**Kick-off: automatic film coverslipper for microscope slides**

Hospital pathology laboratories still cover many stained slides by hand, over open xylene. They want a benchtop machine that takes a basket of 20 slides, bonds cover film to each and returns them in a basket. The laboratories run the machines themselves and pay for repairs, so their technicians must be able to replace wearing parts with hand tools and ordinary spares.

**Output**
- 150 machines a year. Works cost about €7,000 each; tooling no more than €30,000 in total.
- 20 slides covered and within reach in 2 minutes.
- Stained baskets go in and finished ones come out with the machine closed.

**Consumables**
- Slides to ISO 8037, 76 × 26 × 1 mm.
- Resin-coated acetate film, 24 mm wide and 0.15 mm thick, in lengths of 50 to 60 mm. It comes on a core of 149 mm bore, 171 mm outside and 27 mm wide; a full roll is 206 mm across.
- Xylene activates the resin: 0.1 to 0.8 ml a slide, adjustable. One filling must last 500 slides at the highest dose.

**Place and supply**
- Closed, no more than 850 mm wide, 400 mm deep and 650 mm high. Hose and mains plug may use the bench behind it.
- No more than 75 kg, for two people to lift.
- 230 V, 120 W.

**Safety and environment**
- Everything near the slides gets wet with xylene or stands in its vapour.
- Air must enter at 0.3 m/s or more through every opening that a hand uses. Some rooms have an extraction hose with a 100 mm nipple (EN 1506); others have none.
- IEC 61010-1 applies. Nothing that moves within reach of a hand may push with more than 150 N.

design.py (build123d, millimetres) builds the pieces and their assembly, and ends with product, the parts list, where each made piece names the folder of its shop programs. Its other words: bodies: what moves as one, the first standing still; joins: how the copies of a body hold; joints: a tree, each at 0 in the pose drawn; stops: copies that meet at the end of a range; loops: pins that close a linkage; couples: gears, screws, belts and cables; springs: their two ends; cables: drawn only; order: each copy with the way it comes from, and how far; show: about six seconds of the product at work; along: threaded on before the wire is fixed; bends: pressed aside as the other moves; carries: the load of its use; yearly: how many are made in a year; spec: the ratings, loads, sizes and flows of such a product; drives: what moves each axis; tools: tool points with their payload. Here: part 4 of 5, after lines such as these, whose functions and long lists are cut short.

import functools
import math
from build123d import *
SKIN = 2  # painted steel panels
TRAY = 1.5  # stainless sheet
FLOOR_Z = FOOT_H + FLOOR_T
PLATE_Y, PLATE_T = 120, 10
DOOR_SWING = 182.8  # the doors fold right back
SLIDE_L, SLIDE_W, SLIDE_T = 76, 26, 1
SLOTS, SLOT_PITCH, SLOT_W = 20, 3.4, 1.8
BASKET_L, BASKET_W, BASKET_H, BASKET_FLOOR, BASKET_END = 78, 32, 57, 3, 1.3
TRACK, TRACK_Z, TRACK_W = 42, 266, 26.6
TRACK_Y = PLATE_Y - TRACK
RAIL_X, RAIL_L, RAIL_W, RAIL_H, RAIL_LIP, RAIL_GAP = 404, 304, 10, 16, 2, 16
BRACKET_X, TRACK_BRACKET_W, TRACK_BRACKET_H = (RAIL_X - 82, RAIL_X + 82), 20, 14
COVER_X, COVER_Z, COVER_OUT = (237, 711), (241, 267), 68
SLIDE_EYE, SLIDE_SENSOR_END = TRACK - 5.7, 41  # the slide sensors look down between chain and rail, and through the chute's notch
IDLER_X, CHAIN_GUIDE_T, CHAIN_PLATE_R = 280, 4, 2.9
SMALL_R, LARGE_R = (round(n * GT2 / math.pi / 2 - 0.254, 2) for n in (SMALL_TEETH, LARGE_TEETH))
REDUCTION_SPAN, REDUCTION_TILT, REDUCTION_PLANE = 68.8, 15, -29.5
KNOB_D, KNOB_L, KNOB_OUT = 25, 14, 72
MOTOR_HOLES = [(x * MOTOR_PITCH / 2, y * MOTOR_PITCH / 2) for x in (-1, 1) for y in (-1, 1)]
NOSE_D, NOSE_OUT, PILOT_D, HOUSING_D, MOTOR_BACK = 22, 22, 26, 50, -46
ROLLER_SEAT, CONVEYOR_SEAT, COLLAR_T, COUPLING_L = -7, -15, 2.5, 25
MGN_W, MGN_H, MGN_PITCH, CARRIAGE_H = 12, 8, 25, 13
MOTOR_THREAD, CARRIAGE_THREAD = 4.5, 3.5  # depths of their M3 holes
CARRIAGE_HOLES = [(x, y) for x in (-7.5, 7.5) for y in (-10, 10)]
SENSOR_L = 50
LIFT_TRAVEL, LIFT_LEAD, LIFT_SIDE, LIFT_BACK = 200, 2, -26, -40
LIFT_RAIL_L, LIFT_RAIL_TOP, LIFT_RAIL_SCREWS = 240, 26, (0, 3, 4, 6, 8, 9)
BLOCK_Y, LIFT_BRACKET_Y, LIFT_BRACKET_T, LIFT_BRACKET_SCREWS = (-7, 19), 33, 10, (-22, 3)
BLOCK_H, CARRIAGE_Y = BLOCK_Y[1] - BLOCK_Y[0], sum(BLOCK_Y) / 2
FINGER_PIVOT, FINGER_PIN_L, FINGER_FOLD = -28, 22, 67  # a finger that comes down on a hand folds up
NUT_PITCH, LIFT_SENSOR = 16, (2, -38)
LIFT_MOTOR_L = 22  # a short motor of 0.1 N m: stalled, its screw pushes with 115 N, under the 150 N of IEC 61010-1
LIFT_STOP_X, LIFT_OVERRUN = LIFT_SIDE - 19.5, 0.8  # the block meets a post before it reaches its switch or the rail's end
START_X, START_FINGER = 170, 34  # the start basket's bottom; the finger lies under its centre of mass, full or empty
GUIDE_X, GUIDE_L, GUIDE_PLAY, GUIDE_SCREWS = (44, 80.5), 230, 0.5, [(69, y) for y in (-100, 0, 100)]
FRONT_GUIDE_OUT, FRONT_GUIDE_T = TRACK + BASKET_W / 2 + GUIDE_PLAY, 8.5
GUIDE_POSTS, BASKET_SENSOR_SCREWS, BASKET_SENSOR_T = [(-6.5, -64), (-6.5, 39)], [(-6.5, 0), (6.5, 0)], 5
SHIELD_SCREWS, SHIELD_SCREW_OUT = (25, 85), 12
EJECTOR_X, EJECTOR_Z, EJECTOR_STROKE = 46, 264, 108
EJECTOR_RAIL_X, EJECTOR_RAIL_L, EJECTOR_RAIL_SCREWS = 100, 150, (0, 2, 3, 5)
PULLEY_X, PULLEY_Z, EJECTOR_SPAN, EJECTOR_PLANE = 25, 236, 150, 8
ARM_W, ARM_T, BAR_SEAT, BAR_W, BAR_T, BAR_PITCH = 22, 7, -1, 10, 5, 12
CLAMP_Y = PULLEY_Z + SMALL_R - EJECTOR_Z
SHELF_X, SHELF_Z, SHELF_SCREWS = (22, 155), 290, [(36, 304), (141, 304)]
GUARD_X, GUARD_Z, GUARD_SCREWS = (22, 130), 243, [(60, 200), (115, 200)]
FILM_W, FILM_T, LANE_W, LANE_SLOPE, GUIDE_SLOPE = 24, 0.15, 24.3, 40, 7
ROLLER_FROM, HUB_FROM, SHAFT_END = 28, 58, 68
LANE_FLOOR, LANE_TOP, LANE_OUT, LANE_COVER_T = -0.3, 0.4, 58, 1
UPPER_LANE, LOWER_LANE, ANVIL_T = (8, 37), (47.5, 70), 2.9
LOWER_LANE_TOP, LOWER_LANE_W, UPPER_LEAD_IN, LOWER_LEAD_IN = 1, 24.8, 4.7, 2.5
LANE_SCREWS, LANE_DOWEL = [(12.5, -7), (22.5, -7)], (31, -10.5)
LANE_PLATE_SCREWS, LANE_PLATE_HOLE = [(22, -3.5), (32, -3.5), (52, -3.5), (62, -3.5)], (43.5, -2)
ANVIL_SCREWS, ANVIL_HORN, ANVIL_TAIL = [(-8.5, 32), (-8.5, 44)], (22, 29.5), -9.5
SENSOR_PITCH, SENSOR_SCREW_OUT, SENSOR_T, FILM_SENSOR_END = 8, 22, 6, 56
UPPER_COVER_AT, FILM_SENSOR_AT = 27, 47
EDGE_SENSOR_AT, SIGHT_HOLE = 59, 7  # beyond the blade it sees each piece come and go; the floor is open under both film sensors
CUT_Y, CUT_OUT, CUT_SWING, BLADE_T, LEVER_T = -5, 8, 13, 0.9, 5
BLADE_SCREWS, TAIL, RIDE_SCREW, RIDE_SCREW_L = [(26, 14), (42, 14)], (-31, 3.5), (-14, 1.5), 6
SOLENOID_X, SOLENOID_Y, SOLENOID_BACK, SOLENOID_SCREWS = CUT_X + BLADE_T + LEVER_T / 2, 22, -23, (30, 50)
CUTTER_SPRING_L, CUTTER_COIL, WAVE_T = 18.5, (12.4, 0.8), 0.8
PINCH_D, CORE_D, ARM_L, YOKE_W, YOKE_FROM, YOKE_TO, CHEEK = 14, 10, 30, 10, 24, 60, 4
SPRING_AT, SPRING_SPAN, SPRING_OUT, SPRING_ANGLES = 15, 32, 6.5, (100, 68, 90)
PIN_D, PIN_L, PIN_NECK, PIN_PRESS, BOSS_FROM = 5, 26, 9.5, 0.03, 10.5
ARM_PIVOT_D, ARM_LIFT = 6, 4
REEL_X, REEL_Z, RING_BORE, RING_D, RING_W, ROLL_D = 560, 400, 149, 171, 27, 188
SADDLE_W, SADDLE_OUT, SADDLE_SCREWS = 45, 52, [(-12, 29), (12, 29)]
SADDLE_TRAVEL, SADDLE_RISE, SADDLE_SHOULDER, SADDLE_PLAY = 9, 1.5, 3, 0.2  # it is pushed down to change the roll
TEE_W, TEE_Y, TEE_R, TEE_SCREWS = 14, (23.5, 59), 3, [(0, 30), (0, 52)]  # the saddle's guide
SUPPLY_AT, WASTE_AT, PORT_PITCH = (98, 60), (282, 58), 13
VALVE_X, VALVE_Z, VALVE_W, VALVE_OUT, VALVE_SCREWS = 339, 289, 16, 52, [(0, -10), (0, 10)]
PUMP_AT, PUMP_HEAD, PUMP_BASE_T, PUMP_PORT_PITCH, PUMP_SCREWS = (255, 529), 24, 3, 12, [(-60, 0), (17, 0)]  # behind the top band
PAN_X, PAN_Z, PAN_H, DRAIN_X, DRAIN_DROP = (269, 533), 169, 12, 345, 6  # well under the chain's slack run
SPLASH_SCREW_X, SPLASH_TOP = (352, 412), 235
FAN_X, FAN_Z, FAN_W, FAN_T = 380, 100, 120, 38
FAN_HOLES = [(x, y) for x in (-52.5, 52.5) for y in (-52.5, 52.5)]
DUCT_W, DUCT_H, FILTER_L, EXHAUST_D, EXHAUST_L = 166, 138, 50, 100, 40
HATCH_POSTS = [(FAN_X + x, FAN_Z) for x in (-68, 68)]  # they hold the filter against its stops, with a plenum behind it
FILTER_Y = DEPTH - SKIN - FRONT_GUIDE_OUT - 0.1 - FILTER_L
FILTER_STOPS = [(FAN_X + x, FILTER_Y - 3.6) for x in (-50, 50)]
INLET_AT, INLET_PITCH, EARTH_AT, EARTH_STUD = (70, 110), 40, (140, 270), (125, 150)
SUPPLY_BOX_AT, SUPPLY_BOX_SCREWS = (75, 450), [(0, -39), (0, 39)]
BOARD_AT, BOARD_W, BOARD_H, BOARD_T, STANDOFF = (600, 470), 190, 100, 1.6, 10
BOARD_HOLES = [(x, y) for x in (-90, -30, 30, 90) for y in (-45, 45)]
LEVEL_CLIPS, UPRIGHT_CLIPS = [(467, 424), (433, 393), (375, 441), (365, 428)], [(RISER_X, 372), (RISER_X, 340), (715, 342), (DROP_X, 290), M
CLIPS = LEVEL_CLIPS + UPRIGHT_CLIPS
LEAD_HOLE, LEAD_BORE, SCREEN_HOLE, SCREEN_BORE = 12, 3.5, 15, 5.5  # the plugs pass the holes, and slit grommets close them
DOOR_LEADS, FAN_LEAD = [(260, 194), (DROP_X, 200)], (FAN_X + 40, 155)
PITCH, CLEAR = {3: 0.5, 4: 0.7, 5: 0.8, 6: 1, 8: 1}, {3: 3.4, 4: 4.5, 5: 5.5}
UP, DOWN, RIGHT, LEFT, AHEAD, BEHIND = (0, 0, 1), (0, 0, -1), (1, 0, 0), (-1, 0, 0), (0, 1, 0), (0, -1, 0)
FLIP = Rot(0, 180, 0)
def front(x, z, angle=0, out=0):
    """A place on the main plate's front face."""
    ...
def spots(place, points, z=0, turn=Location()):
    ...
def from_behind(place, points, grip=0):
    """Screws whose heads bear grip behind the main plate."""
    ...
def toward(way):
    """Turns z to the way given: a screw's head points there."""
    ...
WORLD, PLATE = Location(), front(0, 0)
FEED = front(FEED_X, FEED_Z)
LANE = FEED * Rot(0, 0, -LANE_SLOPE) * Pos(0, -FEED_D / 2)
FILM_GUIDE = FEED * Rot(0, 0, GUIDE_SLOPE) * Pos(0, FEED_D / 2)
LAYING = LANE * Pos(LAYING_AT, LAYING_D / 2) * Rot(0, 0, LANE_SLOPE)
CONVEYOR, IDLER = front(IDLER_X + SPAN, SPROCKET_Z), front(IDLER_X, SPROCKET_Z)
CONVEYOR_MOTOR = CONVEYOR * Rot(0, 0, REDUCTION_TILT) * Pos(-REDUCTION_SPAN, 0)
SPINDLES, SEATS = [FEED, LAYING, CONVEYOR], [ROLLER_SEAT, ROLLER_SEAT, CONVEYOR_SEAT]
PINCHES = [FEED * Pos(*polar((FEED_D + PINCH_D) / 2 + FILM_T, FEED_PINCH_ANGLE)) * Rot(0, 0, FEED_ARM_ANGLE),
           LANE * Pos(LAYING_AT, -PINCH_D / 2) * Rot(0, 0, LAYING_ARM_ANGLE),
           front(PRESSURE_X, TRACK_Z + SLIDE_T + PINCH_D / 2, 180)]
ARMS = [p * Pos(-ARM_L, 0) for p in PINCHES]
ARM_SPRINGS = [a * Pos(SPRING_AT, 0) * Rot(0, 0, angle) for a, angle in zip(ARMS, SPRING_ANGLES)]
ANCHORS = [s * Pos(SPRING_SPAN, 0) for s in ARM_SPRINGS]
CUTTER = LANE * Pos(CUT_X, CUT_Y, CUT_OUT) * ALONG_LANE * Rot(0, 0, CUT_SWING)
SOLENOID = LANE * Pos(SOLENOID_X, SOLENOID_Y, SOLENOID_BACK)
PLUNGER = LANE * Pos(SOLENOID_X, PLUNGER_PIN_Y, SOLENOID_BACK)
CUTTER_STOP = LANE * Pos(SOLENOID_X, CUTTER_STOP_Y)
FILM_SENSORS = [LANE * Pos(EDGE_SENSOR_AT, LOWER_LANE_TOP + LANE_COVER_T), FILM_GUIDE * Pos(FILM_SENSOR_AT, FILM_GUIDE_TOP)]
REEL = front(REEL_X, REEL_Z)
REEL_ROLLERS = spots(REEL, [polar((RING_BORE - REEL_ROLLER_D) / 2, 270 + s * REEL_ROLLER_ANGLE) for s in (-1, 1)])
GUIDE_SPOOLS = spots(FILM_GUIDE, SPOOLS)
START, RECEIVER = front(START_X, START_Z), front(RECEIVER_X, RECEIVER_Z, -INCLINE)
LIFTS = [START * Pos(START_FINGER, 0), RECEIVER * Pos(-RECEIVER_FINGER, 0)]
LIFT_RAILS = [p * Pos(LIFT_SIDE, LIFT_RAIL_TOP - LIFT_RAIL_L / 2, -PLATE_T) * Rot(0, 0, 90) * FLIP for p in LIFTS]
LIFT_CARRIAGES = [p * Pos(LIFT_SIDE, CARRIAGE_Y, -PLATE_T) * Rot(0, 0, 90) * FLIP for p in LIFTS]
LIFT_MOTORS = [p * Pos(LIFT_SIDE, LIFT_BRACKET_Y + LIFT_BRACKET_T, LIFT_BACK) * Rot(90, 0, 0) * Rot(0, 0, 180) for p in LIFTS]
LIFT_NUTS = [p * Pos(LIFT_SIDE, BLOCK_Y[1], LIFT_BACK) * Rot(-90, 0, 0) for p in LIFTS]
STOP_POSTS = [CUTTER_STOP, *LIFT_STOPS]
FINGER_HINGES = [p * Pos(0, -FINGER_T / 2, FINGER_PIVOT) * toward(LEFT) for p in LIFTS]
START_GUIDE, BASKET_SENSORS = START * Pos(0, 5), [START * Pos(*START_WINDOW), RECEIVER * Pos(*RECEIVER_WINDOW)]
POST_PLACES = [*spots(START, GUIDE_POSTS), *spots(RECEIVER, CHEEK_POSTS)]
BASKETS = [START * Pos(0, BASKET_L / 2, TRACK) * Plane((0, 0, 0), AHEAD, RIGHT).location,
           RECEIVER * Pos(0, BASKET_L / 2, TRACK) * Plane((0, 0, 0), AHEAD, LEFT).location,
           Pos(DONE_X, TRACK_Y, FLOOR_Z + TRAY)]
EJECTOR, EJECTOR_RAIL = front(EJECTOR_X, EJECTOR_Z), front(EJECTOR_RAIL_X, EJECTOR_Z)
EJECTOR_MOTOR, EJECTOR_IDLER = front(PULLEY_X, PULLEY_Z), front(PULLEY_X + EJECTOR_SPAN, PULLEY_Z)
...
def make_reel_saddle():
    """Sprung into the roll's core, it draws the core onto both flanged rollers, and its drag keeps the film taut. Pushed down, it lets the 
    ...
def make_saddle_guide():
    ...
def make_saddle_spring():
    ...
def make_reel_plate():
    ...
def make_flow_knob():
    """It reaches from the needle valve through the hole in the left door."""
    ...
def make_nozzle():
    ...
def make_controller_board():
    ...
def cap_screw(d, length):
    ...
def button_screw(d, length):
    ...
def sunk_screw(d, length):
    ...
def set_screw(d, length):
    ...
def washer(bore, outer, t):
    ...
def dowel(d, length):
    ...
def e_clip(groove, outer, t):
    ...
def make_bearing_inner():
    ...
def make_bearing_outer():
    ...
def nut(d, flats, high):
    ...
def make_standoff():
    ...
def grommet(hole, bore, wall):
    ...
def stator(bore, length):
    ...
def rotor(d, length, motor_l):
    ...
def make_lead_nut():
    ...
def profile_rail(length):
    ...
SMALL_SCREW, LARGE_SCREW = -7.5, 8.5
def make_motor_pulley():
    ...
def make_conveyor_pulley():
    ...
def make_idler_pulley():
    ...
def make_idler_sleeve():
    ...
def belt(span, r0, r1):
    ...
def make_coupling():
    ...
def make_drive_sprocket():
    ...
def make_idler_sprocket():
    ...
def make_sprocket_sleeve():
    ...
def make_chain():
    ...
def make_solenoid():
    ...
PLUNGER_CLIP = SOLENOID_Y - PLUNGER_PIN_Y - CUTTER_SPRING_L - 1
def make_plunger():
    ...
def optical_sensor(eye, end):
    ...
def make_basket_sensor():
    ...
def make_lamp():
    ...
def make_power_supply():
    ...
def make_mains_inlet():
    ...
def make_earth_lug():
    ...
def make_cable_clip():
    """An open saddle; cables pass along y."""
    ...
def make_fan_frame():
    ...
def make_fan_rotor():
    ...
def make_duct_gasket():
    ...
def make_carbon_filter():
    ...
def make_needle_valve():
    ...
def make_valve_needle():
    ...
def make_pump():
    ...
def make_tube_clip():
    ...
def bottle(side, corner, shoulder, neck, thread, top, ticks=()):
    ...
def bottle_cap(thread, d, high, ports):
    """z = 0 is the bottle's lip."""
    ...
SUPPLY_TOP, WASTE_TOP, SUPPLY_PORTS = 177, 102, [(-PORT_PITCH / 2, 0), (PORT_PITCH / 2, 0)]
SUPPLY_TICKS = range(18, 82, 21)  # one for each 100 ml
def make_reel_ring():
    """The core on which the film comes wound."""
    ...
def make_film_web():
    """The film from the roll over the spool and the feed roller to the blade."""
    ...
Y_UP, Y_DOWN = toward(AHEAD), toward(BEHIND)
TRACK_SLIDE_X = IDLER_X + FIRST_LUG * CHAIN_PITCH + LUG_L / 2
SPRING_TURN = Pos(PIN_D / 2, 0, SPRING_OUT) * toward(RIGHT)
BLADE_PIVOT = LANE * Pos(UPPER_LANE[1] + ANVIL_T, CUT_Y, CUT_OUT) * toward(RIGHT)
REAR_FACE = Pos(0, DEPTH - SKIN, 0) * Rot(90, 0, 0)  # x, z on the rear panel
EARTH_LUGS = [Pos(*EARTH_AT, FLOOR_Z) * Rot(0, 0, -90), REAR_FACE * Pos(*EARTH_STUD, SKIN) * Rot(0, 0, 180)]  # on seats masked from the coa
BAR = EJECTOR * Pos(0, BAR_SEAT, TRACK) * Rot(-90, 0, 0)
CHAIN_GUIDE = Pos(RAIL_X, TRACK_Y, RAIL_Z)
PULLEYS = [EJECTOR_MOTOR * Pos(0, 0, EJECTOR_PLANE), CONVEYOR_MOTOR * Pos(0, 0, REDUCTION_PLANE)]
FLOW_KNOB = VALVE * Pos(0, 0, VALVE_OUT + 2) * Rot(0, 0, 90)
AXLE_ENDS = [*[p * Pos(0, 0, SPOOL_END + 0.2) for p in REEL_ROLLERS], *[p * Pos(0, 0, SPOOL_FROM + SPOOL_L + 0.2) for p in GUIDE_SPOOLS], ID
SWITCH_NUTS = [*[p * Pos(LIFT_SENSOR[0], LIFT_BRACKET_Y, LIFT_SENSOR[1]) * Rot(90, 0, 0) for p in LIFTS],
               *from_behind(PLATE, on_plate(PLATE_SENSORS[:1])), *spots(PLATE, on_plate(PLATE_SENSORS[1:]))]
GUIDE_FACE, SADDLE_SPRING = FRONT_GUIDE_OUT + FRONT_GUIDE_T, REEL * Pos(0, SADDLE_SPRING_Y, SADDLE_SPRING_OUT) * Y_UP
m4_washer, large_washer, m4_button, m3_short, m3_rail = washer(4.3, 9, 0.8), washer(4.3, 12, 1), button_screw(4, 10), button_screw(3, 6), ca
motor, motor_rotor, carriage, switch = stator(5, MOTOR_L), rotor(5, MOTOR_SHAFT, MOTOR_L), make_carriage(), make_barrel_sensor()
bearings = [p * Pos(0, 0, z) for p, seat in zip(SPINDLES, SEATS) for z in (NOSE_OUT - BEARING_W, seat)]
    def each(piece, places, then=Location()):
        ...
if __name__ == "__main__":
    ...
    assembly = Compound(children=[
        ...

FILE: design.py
        *each(make_guide_post(), [*POST_PLACES, *spots(REAR_FACE, HATCH_POSTS)]),  # Guide post
        START * Pos(0, 0, FRONT_GUIDE_OUT) * make_front_guide(),  # Front guide-1
        RECEIVER * Pos(0, 0, FRONT_GUIDE_OUT) * make_receiver_cheek(),  # Receiver cheek-1
        *each(sunk_screw(4, 16), POST_PLACES, Pos(0, 0, GUIDE_FACE)),  # Guide screw with thread lock
        *each(make_basket_sensor(), BASKET_SENSORS, Pos(0, 0, GUIDE_FACE)),  # Basket sensor
        *each(button_screw(3, 10), [s for p in BASKET_SENSORS for s in spots(p, BASKET_SENSOR_SCREWS, GUIDE_FACE + BASKET_SENSOR_T)]),  # Basket sensor screw
        START_GUIDE * Pos(GUIDE_X[1], 0) * make_slide_shield(),  # Slide shield-1
        *each(button_screw(3, 8), [START_GUIDE * Pos(GUIDE_X[1] + TRAY, y, SHIELD_SCREW_OUT) for y in SHIELD_SCREWS], toward(RIGHT)),  # Shield screw
        *each(profile_rail(LIFT_RAIL_L), LIFT_RAILS),  # Lift rail
        *each(carriage, LIFT_CARRIAGES),  # Lift carriage
        *each(m3_rail, rail_screws),  # Rail screw
        *each(make_lift_block(), LIFTS),  # Lift block
        *each(m3_rail, [*[s for p in LIFT_CARRIAGES for s in spots(p, CARRIAGE_HOLES, CARRIAGE_H + ARM_T)], *spots(EJECTOR, CARRIAGE_HOLES, CARRIAGE_H + ARM_T)]),  # Carriage screw
        LIFTS[0] * make_lift_finger(),  # Lift finger-1
        LIFTS[1] * make_receiver_finger(),  # Receiver finger-1
        *each(dowel(3, FINGER_PIN_L), FINGER_HINGES, Pos(0, 0, -FINGER_PIN_L / 2)),  # Finger pin
        *each(make_lift_bracket(), LIFTS),  # Lift bracket
        *each(cap_screw(4, 20), lift_bracket_screws),  # Lift bracket screw
        *each(stator(8, LIFT_MOTOR_L), LIFT_MOTORS),  # Lift motor
        *each(rotor(8, LIFT_TRAVEL + 45, LIFT_MOTOR_L), LIFT_MOTORS),  # Lead screw
        *each(make_lead_nut(), LIFT_NUTS),  # Lead nut
        *each(cap_screw(3, 14), [*[s for p in LIFT_MOTORS for s in spots(p, MOTOR_HOLES, LIFT_BRACKET_T)], *solenoid_screws]),  # Motor screw
        *each(cap_screw(3, 30), [s for p in LIFT_NUTS for s in spots(p, [(0, -NUT_PITCH / 2), (0, NUT_PITCH / 2)], -BLOCK_H, FLIP)]),  # Nut screw
        *each(switch, SENSORS[:3]),  # Home switch
        SENSORS[3] * switch,  # Lug sensor-1
        *each(nut(8, 13, 4), SWITCH_NUTS),  # Switch nut
        # Ejector and shelf
        EJECTOR_RAIL * profile_rail(EJECTOR_RAIL_L),  # Ejector rail-1
        EJECTOR * carriage,  # Ejector carriage-1
        EJECTOR * make_ejector_arm(),  # Ejector arm-1
        BAR * make_ejector_bar(),  # Ejector bar-1
        EJECTOR * Pos(0, CLAMP_Y) * make_belt_clamp(),  # Belt clamp-1
        *each(cap_screw(3, 8), [EJECTOR * Pos(s * 4, CLAMP_Y - 3, CARRIAGE_H + ARM_T / 2) for s in (-1, 1)], Y_DOWN),  # Clamp screw
        *each(motor, MOTORS),  # Motor
        *each(motor_rotor, MOTORS),  # Motor rotor
        *each(button_screw(3, 14), spots(EJECTOR_MOTOR, MOTOR_HOLES)),  # Tension screw
        *each(make_motor_pulley(), PULLEYS),  # Motor pulley
        EJECTOR_IDLER * make_idler_spacer(),  # Idler spacer-1
        EJECTOR_IDLER * Pos(0, 0, EJECTOR_PLANE) * make_idler_sleeve(),  # Idler pulley sleeve-1
        EJECTOR_IDLER * Pos(0, 0, EJECTOR_PLANE) * make_idler_pulley(),  # Idler pulley-1
        *each(cap_screw(5, 20), [EJECTOR_IDLER * Pos(0, 0, EJECTOR_PLANE + 4.5), *from_behind(IDLER, [(0, 0)], 1)]),  # Idler bolt

        PULLEYS[0] * belt(EJECTOR_SPAN, SMALL_R, SMALL_R),  # Ejector belt-1
        Pos(0, 0, SHELF_Z) * make_bottle_shelf(),  # Bottle shelf-1
        Pos(0, 0, GUARD_Z) * make_ejector_guard(),  # Ejector guard-1
        # Spindles of feed, laying roller and conveyor
        *each(make_spindle_housing(), SPINDLES[:2]),  # Spindle housing
        CONVEYOR * make_conveyor_housing(),  # Conveyor housing-1
        *each(make_bearing_outer(), bearings),  # Bearing outer
        *each(make_bearing_inner(), bearings),  # Bearing inner
        *each(make_roller_shaft(), SPINDLES[:2]),  # Roller shaft
        CONVEYOR * make_conveyor_shaft(),  # Conveyor shaft-1
        *each(make_bearing_collar(), [p * Pos(0, 0, seat - COLLAR_T) for p, seat in zip(SPINDLES, SEATS)]),  # Bearing collar
        *each(make_coupling(), SPINDLES[:2], Pos(0, 0, ROLLER_SEAT - COLLAR_T)),  # Coupling
        *each(cap_screw(3, 50), spindle_screws),  # Spindle screw
        # Conveyor
        *each(cap_screw(3, 14), from_behind(CONVEYOR, MOTOR_HOLES, -PLATE_T - CONVEYOR_SEAT)),  # Housing screw
        *each(make_motor_spacer(), spots(CONVEYOR_MOTOR, MOTOR_HOLES, MOTOR_BACK)),  # Motor spacer
        CONVEYOR * Pos(0, 0, REDUCTION_PLANE) * make_conveyor_pulley(),  # Conveyor pulley-1
        PULLEYS[1] * belt(REDUCTION_SPAN, SMALL_R, LARGE_R),  # Conveyor belt-1
        CONVEYOR * Pos(0, 0, TRACK) * make_drive_sprocket(),  # Drive sprocket-1
        CONVEYOR * Pos(0, 0, KNOB_OUT) * make_conveyor_knob(),  # Conveyor knob-1
        IDLER * make_idler_post(),  # Idler post-1
        IDLER * Pos(0, 0, -PLATE_T - 1) * washer(5.3, 10, 1),  # Idler washer-1
        IDLER * Pos(0, 0, TRACK) * make_sprocket_sleeve(),  # Idler sprocket sleeve-1
        IDLER * Pos(0, 0, TRACK) * make_idler_sprocket(),  # Idler sprocket-1
        IDLER * Pos(0, 0, TRACK) * make_chain(),  # Chain-1
        *each(make_track_bracket(), TRACK_BRACKETS),  # Track bracket
        CHAIN_GUIDE * make_chain_guide(),  # Chain guide-1
        *each(make_track_rail(), RAILS),  # Track rail
        *each(cap_screw(4, 20), [b * Pos(0, -TRACK_BRACKET_H, TRACK + s * RAIL_SCREW_Y) for b in TRACK_BRACKETS for s in (-1, 1)], Y_DOWN),  # Track screw
        *each(sunk_screw(3, 10), [*spots(CHAIN_GUIDE, [(x - RAIL_X, 0) for x in BRACKET_X], CHAIN_GUIDE_T), *spots(BAR, [(s * BAR_PITCH / 2, 0) for s in (-1, 1)], BAR_T)]),  # Bar screw
        CHUTE * make_slide_chute(),  # Slide chute-1
        *each(make_sensor_block(), SLIDE_SENSORS),  # Sensor block
        *each(optical_sensor(SLIDE_EYE, SLIDE_SENSOR_END), SLIDE_SENSORS),  # Slide sensor
        front(0, 0, out=COVER_OUT) * make_track_cover(),  # Track cover-1
        *each(m3_short, [*[p * Pos(0, 0, COVER_OUT + SKIN) for p in COVER_SCREWS], *spots(PLATE, [(x, PAN_Z + PAN_H / 2) for x in SPLASH_SCREW_X], COVER_OUT + TRAY)]),  # Cover screw
        # Film head
        FEED * make_feed_roller(),  # Feed roller-1
        FEED * Pos(0, 0, ROLLER_FROM) * make_feed_tyre(),  # Feed tyre-1
        LAYING * make_laying_roller(),  # Laying roller-1
        *each(make_arm_post(), ARMS),  # Arm post
        *each(make_arm_yoke(), ARMS),  # Arm yoke
        *each(e_clip(5, 11, 0.7), ARMS, Pos(0, 0, CLIP_OUT)),  # Arm clip
        *each(dowel(4, YOKE_TO - YOKE_FROM), PINCHES, Pos(0, 0, YOKE_FROM)),  # Roller axle
        *each(make_roller_core(), PINCHES, Pos(0, 0, TRACK - CORE_L / 2)),  # Roller core
        *each(make_roller_sleeve(), [*[p * Pos(0, 0, TRACK - FILM_W / 2) for p in PINCHES], CUTTER_STOP * Pos(0, 0, -PLATE_T - 1 - FILM_W)]),  # Roller sleeve
        *each(make_spring_pin(), [*[p * Pos(0, 0, SPRING_OUT - PIN_NECK) for p in ARM_SPRINGS], *[p * Pos(0, 0, SPRING_OUT + PIN_NECK) * FLIP for p in ANCHORS]]),  # Spring pin
        *each(make_pinch_spring(), ARM_SPRINGS[:2], SPRING_TURN),  # Pinch spring
        ARM_SPRINGS[2] * SPRING_TURN * make_pressure_spring(),  # Pressure spring-1
        FILM_GUIDE * make_film_guide(),  # Film guide-1
        LANE * make_upper_lane(),  # Upper lane-1
        LANE * Pos(*LANE_DOWEL, -6) * dowel(3, 10),  # Lane dowel-1
        LANE * make_lower_lane(),  # Lower lane-1
        LANE * Pos(UPPER_COVER_AT, LANE_TOP) * make_upper_lane_cover(),  # Upper lane cover-1
        LANE * Pos(EDGE_SENSOR_AT, LOWER_LANE_TOP) * make_lower_lane_cover(),  # Lower lane cover-1
        LANE * Pos(0, 0, LANE_OUT) * make_lane_plate(),  # Lane plate-1
        *each(sunk_screw(3, 8), [*spots(LANE, LANE_PLATE_SCREWS, LANE_OUT + 3), *[LANE * Pos(UPPER_LANE[1] + ANVIL_T, y, z) * toward(RIGHT) for y, z in ANVIL_SCREWS]]),  # Lane screw
        *each(optical_sensor(TRACK, FILM_SENSOR_END), FILM_SENSORS),  # Film sensor
        *each(button_screw(3, 12), [s for p in (*FILM_SENSORS, *SLIDE_SENSORS) for s in spots(p, sensor_screws(0, SENSOR_T), 0, Y_UP)]),  # Sensor screw
        LANE * Pos(UPPER_LANE[1], 0) * make_anvil(),  # Anvil-1
        CUTTER * make_blade(),  # Blade-1
        CUTTER * Pos(0, 0, -BLADE_T) * make_blade_lever(),  # Blade lever-1
        *each(m3_short, [*spots(CUTTER, BLADE_SCREWS), *spots(LANE, sensor_screws(UPPER_COVER_AT, LANE_TOP + LANE_COVER_T), 0, Y_UP)]),  # Blade screw
        CUTTER * Pos(*RIDE_SCREW, -RIDE_SCREW_L) * FLIP * set_screw(3, RIDE_SCREW_L),  # Ride screw with thread lock-1
        BLADE_PIVOT * make_blade_bush(),  # Blade bush-1
        BLADE_PIVOT * Pos(0, 0, BUSH_L - WAVE_T) * washer(7.2, 11.5, WAVE_T),  # Wave washer-1
        BLADE_PIVOT * Pos(0, 0, BUSH_L + 1) * cap_screw(4, 16),  # Pivot screw-1
        *each(large_washer, [*AXLE_ENDS, BLADE_PIVOT * Pos(0, 0, BUSH_L)]),  # Axle washer
        *each(button_screw(4, 8), AXLE_ENDS, Pos(0, 0, 1)),  # Axle screw
        *each(make_stop_post(), STOP_POSTS, Pos(0, 0, -PLATE_T) * FLIP),  # Stop post
        SOLENOID * make_solenoid(),  # Solenoid-1
        PLUNGER * Rot(-90, 0, 0) * make_plunger(),  # Plunger-1
        PLUNGER * Pos(0, PLUNGER_CLIP) * Rot(-90, 0, 0) * e_clip(8, 16, 1),  # Plunger clip-1
        PLUNGER * Pos(0, PLUNGER_CLIP + 1) * Y_UP * make_cutter_spring(),  # Cutter spring-1
        PLUNGER * Pos(-5, 0) * toward(RIGHT) * dowel(3, 10),  # Plunger pin-1
        # Reel
        *each(make_spool_post(), GUIDE_SPOOLS),  # Spool post
        *each(make_guide_spool(), GUIDE_SPOOLS, Pos(0, 0, SPOOL_FROM)),  # Guide spool
        *each(make_reel_post(), REEL_ROLLERS),  # Reel post
        *each(make_reel_roller(), REEL_ROLLERS),  # Reel roller
        REEL * make_saddle_guide(),  # Saddle guide-1
        SADDLE_SPRING * make_saddle_spring(),  # Saddle spring-1
        REEL * make_reel_saddle(),  # Reel saddle-1
        REEL * Pos(0, 0, SADDLE_OUT) * make_reel_plate(),  # Reel plate-1
        *each(m4_button, spots(REEL, SADDLE_SCREWS, SADDLE_OUT + SKIN)),  # Reel screw
        REEL * Pos(0, 0, RING_FROM) * make_reel_ring(),  # Reel ring-1
        REEL * Pos(0, 0, TRACK - FILM_W / 2) * washer(RING_D, ROLL_D, FILM_W),  # Film roll-1
        PLATE * Pos(0, 0, TRACK - FILM_W / 2) * make_film_web(),  # Film web-1
        # Xylene
        Pos(*SUPPLY_AT, SHELF_Z) * bottle(76, 20, 108, 132, 45, SUPPLY_TOP, SUPPLY_TICKS),  # Supply bottle-1
        Pos(*SUPPLY_AT, SHELF_Z + SUPPLY_TOP) * bottle_cap(45, 52, 30, SUPPLY_PORTS),  # Supply cap-1
        Pos(*WASTE_AT, FLOOR_Z + TRAY) * bottle(50, 12, 52, 70, 32, WASTE_TOP),  # Waste bottle-1
        Pos(*WASTE_AT, FLOOR_Z + TRAY + WASTE_TOP) * bottle_cap(32, 42, 28, SUPPLY_PORTS),  # Waste cap-1
        PUMP * make_pump(),  # Pump-1
        *each(m4_button, spots(PUMP, PUMP_SCREWS, PUMP_BASE_T)),  # Pump screw
        *each(make_tube_clip(), TUBE_CLIPS),  # Tube clip
        *each(button_screw(3, 8), tube_clip_screws),  # Tube clip screw
        VALVE * make_needle_valve(),  # Needle valve-1
        *each(sunk_screw(3, 14), from_behind(VALVE, VALVE_SCREWS)),  # Valve screw
        VALVE * Rot(0, 0, 90) * make_valve_needle(),  # Valve needle-1
        FLOW_KNOB * make_flow_knob(),  # Flow knob-1
        VALVE * Pos(0, -VALVE_W / 2, TRACK) * Y_UP * make_nozzle(),  # Nozzle-1
        # Air and electrics
        FAN * Pos(0, 0, -PLATE_T) * FLIP * make_fan_frame(),  # Fan frame-1
        FAN * Pos(0, 0, -PLATE_T) * FLIP * make_fan_rotor(),  # Fan rotor-1
        *each(cap_screw(4, 45), from_behind(FAN, FAN_HOLES, FAN_T)),  # Fan screw
        Pos(FAN_X, 0, FLOOR_Z) * make_filter_duct(),  # Filter duct-1
        Pos(FAN_X, PLATE_Y + PLATE_T, FLOOR_Z) * make_duct_gasket(),  # Duct gasket-1
        *each(grommet(LEAD_HOLE, LEAD_BORE, PLATE_T), lead_holes),  # Lead grommet
        Pos(*FAN_LEAD, FLOOR_Z + DUCT_H + TRAY) * grommet(LEAD_HOLE, LEAD_BORE, TRAY),  # Duct grommet-1
        *each(cap_screw(4, 8), spots(WORLD, FILTER_STOPS, FLOOR_Z)),  # Stop screw
        Pos(FAN_X, FILTER_Y, FLOOR_Z) * make_carbon_filter(),  # Carbon filter-1
        REAR_FACE * Pos(FAN_X, FAN_Z, -SKIN) * make_filter_hatch(),  # Filter hatch-1
        REAR_FACE * Pos(FAN_X, FAN_Z) * make_exhaust_socket(),  # Exhaust socket-1
        *each(m4_button, spots(REAR_FACE, HATCH_POSTS, -SKIN, FLIP)),  # Post screw
        SUPPLY_BOX * make_power_supply(),  # Power supply-1
        *each(button_screw(3, 14), supply_screws),  # Supply screw
        REAR_FACE * Pos(*INLET_AT) * FLIP * make_mains_inlet(),  # Mains inlet-1
        *each(button_screw(3, 8), spots(REAR_FACE, inlet_screws, -3, FLIP)),  # Inlet screw
        *each(make_earth_lug(), EARTH_LUGS),  # Earth lug
        *each(washer(4.3, 8, 0.5), EARTH_LUGS, Pos(0, 0, 0.8)),  # Earth washer
        EARTH_LUGS[0] * Pos(0, 0, 1.3) * cap_screw(4, 8),  # Floor earth screw-1
        REAR_FACE * Pos(*EARTH_STUD) * FLIP * m4_button,  # Earth screw-1
        EARTH_LUGS[1] * Pos(0, 0, 1.3) * nut(4, 7, 3.2),  # Earth nut-1
        *each(make_standoff(), spots(BOARD, BOARD_HOLES)),  # Standoff
        BOARD * make_controller_board(),  # Controller board-1
        *each(m3_short, spots(BOARD, BOARD_HOLES, BOARD_T)),  # Board screw
        *each(make_lamp(), LAMPS),  # LED bar
        *each(button_screw(3, 8), lamp_screws),  # Lamp screw
        *each(make_cable_clip(), [*[p * Rot(0, 0, 90) for p in from_behind(PLATE, LEVEL_CLIPS)], *from_behind(PLATE, UPRIGHT_CLIPS)]),  # Cable clip
        *each(button_screw(3, 14), spots(PLATE, CLIPS)),  # Clip screw
    ])


# ---------------------------------------------------------------- product
def copies(name, *numbers):
    return [f"{name}-{n}" for n in numbers]


def run(name, first, last):
    return copies(name, *range(first, last + 1))


def among(name, groups, *keys):
    """The copies of a piece that belong to some of its groups."""
    return copies(name, *[n for n, key in enumerate((key for key, places in groups.items() for _ in places), 1) if key in keys])


def point(place, x=0, y=0, z=0):
    return [round(v, 3) for v in (place * Pos(x, y, z)).position]


def way(place, direction):
    return [round(v, 6) for v in (place * Pos(*direction)).position - place.position]


def put(names, direction, travel, **more):
    return {"put": [names] if isinstance(names, str) else names, "from": list(direction), "travel": travel, **more}


def group(name, steps):
    return {"group": name, "steps": steps}


def first(*names):
    return {"put": list(names)}


def thread(male, d, start, end, pitch=None):
    return {"male": male, "d": d, "pitch": pitch or PITCH[d], "from": list(start), "to": list(end)}


def hinge(name, on, place, out=TRACK, **more):
    return {"name": name, "type": "hinge", "on": on, "moves": name, "at": point(place, 0, 0, out), "axis": way(place, UP), **more}


def slider(name, on, at, axis, travel, **more):
    return {"name": name, "type": "slide", "on": on, "moves": name, "at": at, "axis": list(axis), "range": [0, travel], **more}


STEEL, STAINLESS, TURNING, ALU, ACETAL = "steel DC01", "stainless steel 304", "stainless steel 303", "aluminium 6061-T6", "acetal (POM)"
WHITE, DARK, BLACK, RED, BRIGHT = "#efefef paint", "#2e2c33 paint", "#131316 paint", "#c62f22 paint", "stainless steel"
BLACK_PLASTIC = "#141416 plastic"

MADE = {
    ("mild steel S235", "#252a38 paint"): ["Floor plate"],
    (STEEL, DARK): ["Left side", "Right side", "Rear panel", "Filter hatch"],
    ("mild steel S235", DARK): ["Exhaust socket"],
    (STEEL, WHITE): ["Top cover", "Lower front"],
    (STEEL, BLACK): ["Bottle shelf", "Track cover", "Screen bracket", "Door striker", "Hinge pad"],
    (STEEL, RED): ["Screen back"],
    ("galvanised steel DX51D", "zinc steel"): ["Filter duct"],
    (ALU, RED): ["Screen housing"],
    (ALU, "#131316 anodised"): ["Main plate", "Corner post", "Tie rod", "Hinge knuckle", "Hinge leaf", "Door grip", "Guide post", "Reel post", "Track bracket", "Slide chute", "Sensor block", "Ejector arm", "Spindle housing", "Conveyor housing"],
    (ALU, "aluminium"): ["Drip pan", "Lift block", "Lift bracket", "Motor spacer", "Conveyor knob", "Arm yoke", "Film guide", "Upper lane", "Lower lane", "Flow knob"],
    (STAINLESS, BRIGHT): ["Empty tray", "Bottle mat", "Finished tray", "Basket fence", "Receiver channel", "Splash guard", "Slide shield", "Lift finger", "Receiver finger", "Ejector bar", "Belt clamp", "Ejector guard",
                          "Upper lane cover", "Lower lane cover", "Lane plate", "Blade lever", "Reel plate", "Catch tray", "Tray end"],
    (TURNING, BRIGHT): ["Track rail", "Idler spacer", "Idler post", "Roller shaft", "Conveyor shaft", "Bearing collar", "Feed roller", "Laying roller", "Arm post", "Spring pin", "Stop post", "Spool post", "Nozzle"],
    ("stainless steel 420", BRIGHT): ["Anvil", "Blade"],
    ("stainless steel 304", "steel"): ["Pinch spring", "Pressure spring", "Cutter spring", "Saddle spring"],
    ("phosphor bronze", "bronze"): ["Roller core", "Blade bush"],
    ("rubber FKM", "#5d5f58 rubber"): ["Roller sleeve"],
    ("rubber FKM", "black rubber"): ["Pane gasket", "Feed tyre"],
    (ACETAL, BLACK_PLASTIC): ["Grip spacer", "Start guide", "Receiver guide", "Receiver cheek", "Front guide", "Chain guide", "Guide spool", "Reel roller", "Reel saddle", "Saddle guide"],
    (ACETAL, "#7b6258 plastic"): ["Basket"],
    ("FR4", "green"): ["Controller board"],
}
STANDARD = {
    "ISO4762 M3x8": ["Clamp screw"], "ISO4762 M3x10": ["Rail screw", "Carriage screw"], "ISO4762 M3x14": ["Motor screw", "Housing screw"],
    "ISO4762 M3x20": ["Catch screw"], "ISO4762 M3x25": ["Knuckle screw"], "ISO4762 M3x30": ["Nut screw"], "ISO4762 M3x50": ["Spindle screw"],
    "ISO4762 M4x8": ["Stop screw", "Floor earth screw"], "ISO4762 M4x16": ["Pivot screw"], "ISO4762 M4x20": ["Lift bracket screw", "Track screw"], "ISO4762 M4x30": ["Tie screw"],
    "ISO4762 M4x45": ["Fan screw"], "ISO4762 M5x20": ["Floor bolt", "Idler bolt"],
    "ISO7380 M3x6": ["Cover screw", "Blade screw", "Board screw"], "ISO7380 M3x8": ["Shield screw", "Inlet screw", "Lamp screw", "Tube clip screw"], "ISO7380 M3x10": ["Basket sensor screw"],
    "ISO7380 M3x12": ["Sensor screw"], "ISO7380 M3x14": ["Clip screw", "Tension screw", "Supply screw"],
    "ISO7380 M4x8": ["Axle screw"], "ISO7380 M4x10": ["Sheet screw", "Side screw", "Rear screw", "Bracket screw", "Reel screw", "Pump screw", "Post screw", "Earth screw"], "ISO7380 M4x14": ["Leaf screw"], "ISO7380 M4x16": ["Grip screw"],
    "ISO10642 M3x8": ["Lane screw", "Screen screw"], "ISO10642 M3x10": ["Bar screw"], "ISO10642 M3x14": ["Valve screw"], "ISO10642 M4x16": ["Guide screw with thread lock"], "ISO10642 M4x20": ["Plate screw"],
    "ISO4026 M3x4": ["Set screw"], "ISO4026 M3x6": ["Ride screw with thread lock"], "ISO4026 M5x5": ["Hinge plug"], "ISO4035 M8x1": ["Switch nut"], "ISO4032 M4": ["Earth nut", "Stud nut"], "STUD M4x10": ["Cover stud"], "ISO7089 M5": ["Idler washer"], "NYLON M4": ["Grip washer"], "CLINCH M3": ["Small panel nut"], "CLINCH M4": ["Panel nut", "Screen nut"],
    "ISO2338 3x10": ["Lane dowel", "Plunger pin"], "ISO2338 3x22": ["Finger pin"], "ISO2338 4x36": ["Roller axle"], "ISO2338 4x40": ["Hinge pin"], "DIN6799 5": ["Arm clip"], "DIN6799 8": ["Plunger clip"],
    "BEARING 688": ["Bearing outer", "Bearing inner"], "SWITCH rocker": ["Standby switch"],
}
# Set screws, hinge plugs and the screws of blade, pivot, axles and belt clamp go in with medium thread lock.
BLACK_SCREWS = ["Side screw", "Rear screw", "Post screw", "Tube clip screw", "Supply screw", "Cover screw", "Leaf screw", "Grip screw", "Catch screw", "Knuckle screw", "Lift bracket screw", "Guide screw with thread lock", "Spindle screw", "Sheet screw", "Rail screw", "Carriage screw", "Hinge plug"]

STEPPER = "NEMA 17 stepper motor 0.45 N m, 1.2 A, 24 V"
LIFT_UNIT = "short NEMA 17 stepper motor 0.1 N m, 1.2 A, 24 V with lead screw Tr8x2 and flange nut"
SOLENOID_UNIT, VALVE_UNIT, FAN_UNIT = "pull solenoid 24 V 36 W with thermal fuse, 25 N over 7 mm", "needle valve M5 with compression inlet, stainless, FKM seal", "fan 120 x 38 with brushless motor and speed input, 24 V 36 W, 200 m3/h at 150 Pa"
FILM_UNIT = "cover film 24 mm x 70 m, wound on a core of 149 bore"
MOTOR_THREADS = [thread(False, 3, (x, y, 0), (x, y, -MOTOR_THREAD)) for x, y in MOTOR_HOLES]
CARRIAGE_THREADS = [thread(False, 3, (x, y, CARRIAGE_H), (x, y, CARRIAGE_H - CARRIAGE_THREAD)) for x, y in CARRIAGE_HOLES]


def unit(name, material, finish, grams=None, threads=None, **more):
    return {"bought": name, "material": material, "finish": finish, **({"grams": grams} if grams else {}), **({"threads": threads} if threads else {}), **more}


UNITS = {
    "Foot": unit("rubber foot 40 x 17 with M6 stud", "rubber", "black rubber", 35, [thread(True, 6, (0, 0, 0), (0, 0, 7.5))]),
    "Left door": unit("toughened glass 5 mm, cut to drawing, left", "glass", "clear"),
    "Right door": unit("toughened glass 5 mm, cut to drawing, right", "glass", "clear"),
    "Door catch": unit("magnetic catch 20 N with sealed reed switch 24 V 0.5 A", "PBT-GF30", BLACK_PLASTIC, 18),
    "Touchscreen": unit("colour touch display with cover glass and SD slot, 5 V 2 W", "glass", "#060608 plastic", 130),
    "Pane bush": unit("nylon spacer 4.3 x 8 x 5", "PA6", BLACK_PLASTIC),
    "Drain barb": unit("swivel elbow barb M5 with PTFE sealing ring, for tube of 3 mm bore", STAINLESS, BRIGHT, None, [thread(True, 5, (0, 0, 0), (0, 0, 4))]),
    "Thumb screw": unit("knurled thumb screw M4 x 12", STAINLESS, BRIGHT, None, [thread(True, 4, (0, 0, 0), (0, 0, -12))]),
    "Slide": unit("microscope slide 76 x 26 x 1, ISO 8037", "glass", "clear", prop=True),
    "Basket sensor": unit("reflective optical sensor 24 V, range 15 mm", "PBT-GF30", BLACK_PLASTIC, 3),
    "Slide sensor": unit("optical sensor for glass 24 V, spot 1 mm, background suppressed beyond 50 mm", "PBT-GF30", BLACK_PLASTIC, 6),
    "Lug sensor": unit("optical sensor M8 x 1, 24 V, spot 1 mm, background suppressed beyond 10 mm", STAINLESS, BRIGHT, 15, [thread(True, 8, (0, 0, 0), (0, 0, 6 - SENSOR_L))]),
    "Film sensor": unit("reflective film sensor 24 V, focused, range 1 to 5 mm", ALU, "aluminium", 8),
    "Home switch": unit("inductive home switch M8 x 1, 24 V, 2 mm on all metals", STAINLESS, BRIGHT, 15, [thread(True, 8, (0, 0, 0), (0, 0, 6 - SENSOR_L))]),
    "Lift rail": unit("profile rail MGN12 x 240 with carriage MGN12C", "stainless steel 420", "steel", 155),
    "Lift carriage": unit("profile rail MGN12 x 240 with carriage MGN12C", "stainless steel 420", "steel", 34, CARRIAGE_THREADS),
    "Ejector rail": unit("profile rail MGN12 x 150 with carriage MGN12C", "stainless steel 420", "steel", 98),
    "Ejector carriage": unit("profile rail MGN12 x 150 with carriage MGN12C", "stainless steel 420", "steel", 34, CARRIAGE_THREADS),
    "Lift motor": unit(LIFT_UNIT, "mild steel S235", "blackened steel", 115, MOTOR_THREADS),
    "Lead screw": unit(LIFT_UNIT, STAINLESS, BRIGHT, 105),
    "Lead nut": unit(LIFT_UNIT, "brass C360", "brass", 12, [thread(False, 3, (0, s * NUT_PITCH / 2, 0), (0, s * NUT_PITCH / 2, 3.5)) for s in (-1, 1)]),
    "Motor": unit(STEPPER, "mild steel S235", "blackened steel", 220, MOTOR_THREADS),
    "Motor rotor": unit(STEPPER, "steel C45", "steel", 70),
    "Motor pulley": unit("pulley GT2, 20 teeth, bore 5", ALU, "aluminium", None, [thread(False, 3, (0, 2.5, SMALL_SCREW), (0, 8, SMALL_SCREW))]),
    "Conveyor pulley": unit("pulley GT2, 60 teeth, bore 8", ALU, "aluminium", None, [thread(False, 3, (0, 4, LARGE_SCREW), (0, 10, LARGE_SCREW))]),
    "Idler pulley": unit("idler pulley GT2 with ball bearing, bore 5", ALU, "aluminium"),
    "Idler pulley sleeve": unit("idler pulley GT2 with ball bearing, bore 5", "bearing steel 100Cr6", "steel"),
    "Ejector belt": unit("toothed belt GT2 6 x 340", "rubber CR", "black rubber"),
    "Conveyor belt": unit("toothed belt GT2 6 x 220", "rubber CR", "black rubber"),
    "Coupling": unit("beam coupling 5 to 8 with clamp hubs", ALU, "aluminium"),
    "Drive sprocket": unit("sprocket 04C, 26 teeth, bore 8", STAINLESS, BRIGHT, None, [thread(False, 3, (0, 4, CONVEYOR_FLATS[1] - TRACK), (0, 10, CONVEYOR_FLATS[1] - TRACK))]),
    "Idler sprocket": unit("idler sprocket 04C, 26 teeth, with ball bearing", STAINLESS, BRIGHT),
    "Idler sprocket sleeve": unit("idler sprocket 04C, 26 teeth, with ball bearing", "stainless steel 420", "steel"),
    "Chain": unit("roller chain 04C, 104 links, four pusher lugs", STAINLESS, BRIGHT, 95),
    "Wave washer": unit("wave spring washer 7.2 x 11.5, 30 N at 0.8 high", "stainless spring steel 301", BRIGHT, flexible=True),
    "Axle washer": unit("large washer 4.3 x 12 x 1, ISO 7093", STAINLESS, BRIGHT),
    "Stud washer": unit("large washer 4.3 x 12 x 1, ISO 7093", STAINLESS, BRIGHT),
    "Earth washer": unit("serrated lock washer 4.3, DIN 6798 A", STAINLESS, BRIGHT),
    "Solenoid": unit(SOLENOID_UNIT, "mild steel S235", "zinc steel", 150, [thread(False, 3, (0, y - SOLENOID_Y, 13), (0, y - SOLENOID_Y, 7.5)) for y in SOLENOID_SCREWS]),
    "Plunger": unit(SOLENOID_UNIT, "free-cutting steel 11SMnPb30", "steel", 40),
    "Reel ring": unit(FILM_UNIT, "PP", "#f2f0ee plastic", 135, prop=True),
    "Film roll": unit(FILM_UNIT, "acetate", "#8f8478 plastic", 150, prop=True),  # about half is left; a full roll is 206 across
    "Film web": unit("cover film 24 mm", "acetate", "clear", prop=True, flexible=True),
    "Supply bottle": unit("square laboratory bottle 500 ml, GL45", "glass", "clear", 400, [thread(True, 45, (0, 0, SUPPLY_TOP), (0, 0, SUPPLY_TOP - 22), 4)]),
    "Supply cap": unit("cap GL45 with two ports and vent valve, PTFE liner", "PBT-GF30", "#c0231f plastic", 30, [thread(False, 45, (0, 0, 0), (0, 0, -26), 4)]),
    "Waste bottle": unit("square laboratory bottle 100 ml, GL32", "glass", "clear", 130, [thread(True, 32, (0, 0, WASTE_TOP), (0, 0, WASTE_TOP - 22), 4)]),
    "Waste cap": unit("cap GL32 with two ports, PTFE liner", "PBT-GF30", "#c0231f plastic", 20, [thread(False, 32, (0, 0, 0), (0, 0, -24), 4)]),
    "Tube clip": unit("clip for 4.4 mm tube", "PA6", BLACK_PLASTIC),
    "Lead grommet": unit("slit grommet for a 12 mm hole in 10 mm", "rubber FKM", "black rubber"),
    "Duct gasket": unit("self-adhesive FKM foam strip 6 x 4", "foam", "black rubber"),
    "Duct grommet": unit("slit grommet for a 12 mm hole in 1.5 mm", "rubber FKM", "black rubber"),
    "Screen grommet": unit("slit grommet for a 15 mm hole in 4 mm", "rubber FKM", "black rubber"),
    "Bracket grommet": unit("slit grommet for a 15 mm hole in 12 mm", "rubber FKM", "black rubber"),
    "Pump": unit("solenoid dosing pump 24 V 10 W, 0.05 ml a stroke, 20 strokes a second, closed at rest, PTFE head with relief valve and compression fittings", "PTFE", BLACK_PLASTIC, 130),
    "Needle valve": unit(VALVE_UNIT, STAINLESS, "#6f6a62 metal", 95, [*[thread(False, 3, (x, y, 0), (x, y, 5.5)) for x, y in VALVE_SCREWS], thread(False, 5, (0, -VALVE_W / 2, TRACK), (0, 5 - VALVE_W / 2, TRACK)),
                                                                      thread(False, 4, (0, 0, VALVE_OUT), (0, 0, TRACK - 4), 0.5)]),
    "Valve needle": unit(VALVE_UNIT, STAINLESS, BRIGHT, 3, [thread(True, 4, (0, 0, VALVE_OUT + 1), (0, 0, TRACK + 2), 0.5)]),
    "Fan frame": unit(FAN_UNIT, "PBT-GF30", BLACK_PLASTIC, 260),
    "Fan rotor": unit(FAN_UNIT, "PBT-GF30", BLACK_PLASTIC, 110),
    "Carbon filter": unit("activated carbon honeycomb filter 166 x 138 x 50 with foam edge, 20 Pa at 1 m/s", "foam", "#33363a plastic", 450),
    "Power supply": unit("enclosed power supply 100 to 240 V in, 24 V 150 W out, with overload cut-out", ALU, "aluminium", 480, [thread(False, 3, (x, y, 0), (x, y, 5.5)) for x, y in SUPPLY_BOX_SCREWS]),
    "Mains inlet": unit("IEC C14 inlet with two-pole switch and two fuses T3.15 A", "PA6 V0", BLACK_PLASTIC, 45),
    "Earth lug": unit("ring terminal M4", "copper", "tin"),

    "Standoff": unit("hexagon standoff M3 x 10, male and female", "brass C360", "nickel", None, [thread(False, 3, (0, 0, 0), (0, 0, -7)), thread(True, 3, (0, 0, -STANDOFF), (0, 0, -STANDOFF - 6))]),
    "LED bar": unit("LED bar 24 V 2 W", ALU, "white plastic", 20),
    "Cable clip": unit("cable saddle with M3 insert", "PA6", "#d9d6cc plastic", None, [thread(False, 3, (0, 0, 0), (0, 0, 6))]),
}

pieces = {name: {"folder": name.lower().replace(" ", "_"), "material": material, "finish": finish} for (material, finish), names in MADE.items() for name in names}
pieces |= {name: {"bought": size, **({"finish": "blackened steel"} if name in BLACK_SCREWS else {})} for size, names in STANDARD.items() for name in names} | UNITS
pieces["Cover stud"]["finish"] = WHITE
pieces["Nozzle"]["threads"] = [thread(True, 5, (0, 0, 1.5), (0, 0, 4.5))]

LIFT_NAMES, ARM_NAMES, SPINDLE_NAMES = ("start lift", "receiver lift"), ("feed pinch", "laying pinch", "pressure"), ("film feed", "laying roller")
FINGERS, SADDLE = ("Lift finger-1", "Receiver finger-1"), ["Reel saddle-1", "Reel plate-1", *run("Reel screw", 1, 2)]
ARM_SPRING_NAMES = ("Pinch spring-1", "Pinch spring-2", "Pressure spring-1")


def door_copies(n):
    hinges = (2 * n - 1, 2 * n)
    return [("Left door-1", "Right door-1")[n - 1], *copies("Hinge leaf", *hinges), *copies("Hinge pad", *hinges), *[c for name in ("Leaf screw", "Pane gasket", "Pane bush", "Hinge plug") for c in run(name, 4 * n - 3, 4 * n)], f"Door grip-{n}",
            *copies("Grip spacer", *hinges), *copies("Grip washer", *hinges), *copies("Grip screw", *hinges), f"Door striker-{n}", *copies("Hinge pin", *hinges)]


bodies = {"frame": ["Floor plate-1"], "left door": door_copies(1), "right door": door_copies(2)}
for n, name in enumerate(LIFT_NAMES, 1):
    bodies[name] = [f"Lift carriage-{n}", f"Lift block-{n}", f"Finger pin-{n}", f"Lead nut-{n}", *run("Carriage screw", 4 * n - 3, 4 * n), *run("Nut screw", 2 * n - 1, 2 * n)]
    bodies[name + " screw"], bodies[name + " finger"] = [f"Lead screw-{n}"], [FINGERS[n - 1]]
for n, name in enumerate(SPINDLE_NAMES, 1):
    bodies[name] = [f"Roller shaft-{n}", ("Feed roller-1", "Laying roller-1")[n - 1], f"Set screw-{n}", f"Bearing collar-{n}", f"Coupling-{n}", f"Motor rotor-{n}", *run("Bearing inner", 2 * n - 1, 2 * n)]
bodies["film feed"].append("Feed tyre-1")
for n, name in enumerate(ARM_NAMES, 1):
    bodies[name + " arm"] = [f"Arm yoke-{n}", f"Roller axle-{n}", f"Spring pin-{n}"]
    bodies[name + " roller"] = [f"Roller core-{n}", f"Roller sleeve-{n}"]
bodies |= {
    "start basket": ["Basket-1", *run("Slide", 2, SLOTS)], "receiving basket": ["Basket-2"], "next slide": ["Slide-1"], "covered slide": ["Slide-41"],
    "ejector": ["Ejector carriage-1", "Ejector arm-1", "Ejector bar-1", "Belt clamp-1", *run("Carriage screw", 9, 12), *run("Clamp screw", 1, 2), *run("Bar screw", 3, 4)],
    "ejector rotor": ["Motor rotor-4", "Motor pulley-1", "Set screw-6"], "ejector idler": ["Idler pulley-1"],
    "conveyor": ["Conveyor shaft-1", "Conveyor pulley-1", "Drive sprocket-1", "Conveyor knob-1", "Bearing collar-3", *run("Bearing inner", 5, 6), *run("Set screw", 3, 5)],
    "conveyor rotor": ["Motor rotor-3", "Motor pulley-2", "Set screw-7"], "conveyor idler": ["Idler sprocket-1"],
    "cutter": ["Blade lever-1", "Blade-1", "Ride screw with thread lock-1", *run("Blade screw", 1, 2)], "plunger": ["Plunger-1", "Plunger clip-1", "Plunger pin-1"],
    "reel saddle": SADDLE, "reel": ["Reel ring-1", "Film roll-1"], "left reel roller": ["Reel roller-1"], "right reel roller": ["Reel roller-2"], "first spool": ["Guide spool-1"], "second spool": ["Guide spool-2"],
    "flow knob": ["Flow knob-1", "Valve needle-1", "Set screw-8"], "fan": ["Fan rotor-1"],
}

joins = [
    *[[f"Finger pin-{n}", f"Lift block-{n}", "press"] for n in (1, 2)],
    *[[f"Bearing inner-{n}", ("Roller shaft-1", "Roller shaft-2", "Conveyor shaft-1")[(n - 1) // 2], "press"] for n in range(1, 7)],
    *[[f"Coupling-{n}", f"{shaft_name}-{n}", "clamp"] for n in (1, 2) for shaft_name in ("Roller shaft", "Motor rotor")],
    *[[f"{pin}-{n}", f"Arm yoke-{n}", "press"] for n in (1, 2, 3) for pin in ("Roller axle", "Spring pin")],
    *[[f"Roller sleeve-{n}", f"Roller core-{n}", "glue"] for n in (1, 2, 3)], ["Roller sleeve-4", "Stop post-1", "glue"], ["Feed tyre-1", "Feed roller-1", "glue"],
    *[[f"Arm clip-{n}", f"Arm post-{n}", "snap"] for n in (1, 2, 3)], ["Plunger clip-1", "Plunger-1", "snap"], ["Plunger pin-1", "Plunger-1", "press"],
    *[[pin, "Main plate-1", "press"] for pin in (*run("Spring pin", 4, 6), "Lane dowel-1")],
    *[[nut, "Rear panel-1", "press"] for nut in (*run("Panel nut", 1, 13), *run("Small panel nut", 5, 6))],
    *[[nut, "Lower front-1", "press"] for nut in run("Small panel nut", 1, 4)], *[[nut, "Screen back-1", "press"] for nut in run("Screen nut", 1, 2)],
    ["Door striker-1", "Left door-1", "glue"], ["Door striker-2", "Right door-1", "glue"],
    ["Touchscreen-1", "Screen housing-1", "glue"], ["Standby switch-1", "Screen housing-1", "snap"], ["Exhaust socket-1", "Filter hatch-1", "weld"],  # TIG
    *[[f"Tray end-{n}", f"Catch tray-{(n + 1) // 2}", "weld"] for n in range(1, 5)],  # TIG, tight all along
    ["Film roll-1", "Reel ring-1", "linked"],  # the film comes wound on its core
    ["Duct gasket-1", "Main plate-1", "glue"], *[[stud, "Top cover-1", "press"] for stud in run("Cover stud", 1, 2)],
    *[[name, "Main plate-1", "press"] for name in (*run("Lead grommet", 1, len(lead_holes)), "Bracket grommet-1")],
    ["Duct grommet-1", "Filter duct-1", "press"], ["Screen grommet-1", "Screen back-1", "press"],
    ["Supply bottle-1", "Bottle shelf-1", "rests"], ["Waste bottle-1", "Bottle mat-1", "rests"], ["Basket-3", "Finished tray-1", "rests"],
    *[[slide_name, "Basket-1", "rests"] for slide_name in run("Slide", 2, SLOTS)], *[[slide_name, "Basket-3", "rests"] for slide_name in run("Slide", SLOTS + 1, 2 * SLOTS)],
]

VALVE_SHUT, VALVE_OPEN = -180, 720
LIFT_RANGE = [-LIFT_OVERRUN, LIFT_TRAVEL + LIFT_OVERRUN]
SLIDE_PUSH, BASKET_LIFT = EJECTOR_STROKE - BASKET_FLOOR - 2, 75
joints = [
    slider("start lift", "frame", point(LIFTS[0]), DOWN, LIFT_TRAVEL, range=LIFT_RANGE, after={"next slide": SLIDE_PUSH}),
    slider("receiver lift", "frame", point(LIFTS[1]), way(RECEIVER, BEHIND), LIFT_TRAVEL, range=LIFT_RANGE),
    *[hinge(name + " screw", "frame", p, 0) for name, p in zip(LIFT_NAMES, LIFT_MOTORS)],
    *[hinge(name + " finger", name, p, 0, range=[0, FINGER_FOLD], after={**first_moves, name: 100, basket: BASKET_LIFT})
      for name, p, basket, first_moves in zip(LIFT_NAMES, FINGER_HINGES, ("start basket", "receiving basket"), ({"next slide": SLIDE_PUSH}, {}))],
    slider("ejector", "frame", point(EJECTOR, 0, 0, MGN_H), RIGHT, EJECTOR_STROKE),
    hinge("ejector rotor", "frame", EJECTOR_MOTOR, 0), hinge("ejector idler", "frame", EJECTOR_IDLER, EJECTOR_PLANE),
    hinge("conveyor", "frame", CONVEYOR, 0), hinge("conveyor rotor", "frame", CONVEYOR_MOTOR, MOTOR_BACK), hinge("conveyor idler", "frame", IDLER),
    *[hinge(name, "frame", p, 0) for name, p in zip(SPINDLE_NAMES, SPINDLES)],
    hinge("cutter", "frame", CUTTER, -BLADE_T - LEVER_T / 2, range=[-CUT_SWING, 0]),
    slider("plunger", "frame", point(SOLENOID), way(LANE, AHEAD), 7.1),
    *[hinge(name + " arm", "frame", p, range=[-ARM_LIFT, 0]) for name, p in zip(ARM_NAMES, ARMS)],
    *[hinge(name + " roller", name + " arm", p) for name, p in zip(ARM_NAMES, PINCHES)],
    slider("reel saddle", "frame", point(REEL, 0, TEE_Y[1], TRACK), DOWN, SADDLE_TRAVEL),
    hinge("reel", "reel saddle", REEL),
    *[hinge(name, "frame", p) for name, p in zip(("left reel roller", "right reel roller", "first spool", "second spool"), (*REEL_ROLLERS, *GUIDE_SPOOLS))],
    hinge("flow knob", "frame", VALVE, type="screw", pitch=0.5, range=[VALVE_SHUT, VALVE_OPEN], holds_by=["Needle valve-1", "Valve needle-1"]), hinge("fan", "frame", FAN, -PLATE_T - FAN_T / 2),
    *[{"name": name, "type": "hinge", "on": "frame", "moves": name, "at": point(p), "axis": list(axis), "range": [0, DOOR_SWING], "holds_by": "hand"}
      for name, p, axis in (("left door", HINGES[0], DOWN), ("right door", HINGES[2], UP))],
    slider("start basket", "start lift", point(BASKETS[0]), UP, BASKET_LIFT, lifts_off=True, after={"next slide": SLIDE_PUSH}),
    slider("receiving basket", "receiver lift", point(BASKETS[1]), way(RECEIVER, AHEAD), BASKET_LIFT, lifts_off=True, after={"receiver lift": 100}),
    slider("next slide", "frame", [START_X + SLIDE_L / 2, TRACK_Y, TRACK_Z], RIGHT, SLIDE_PUSH, lifts_off=True),
    slider("covered slide", "frame", [TRACK_SLIDE_X + SLIDE_L / 2, TRACK_Y, TRACK_Z], RIGHT, 140, lifts_off=True),
]
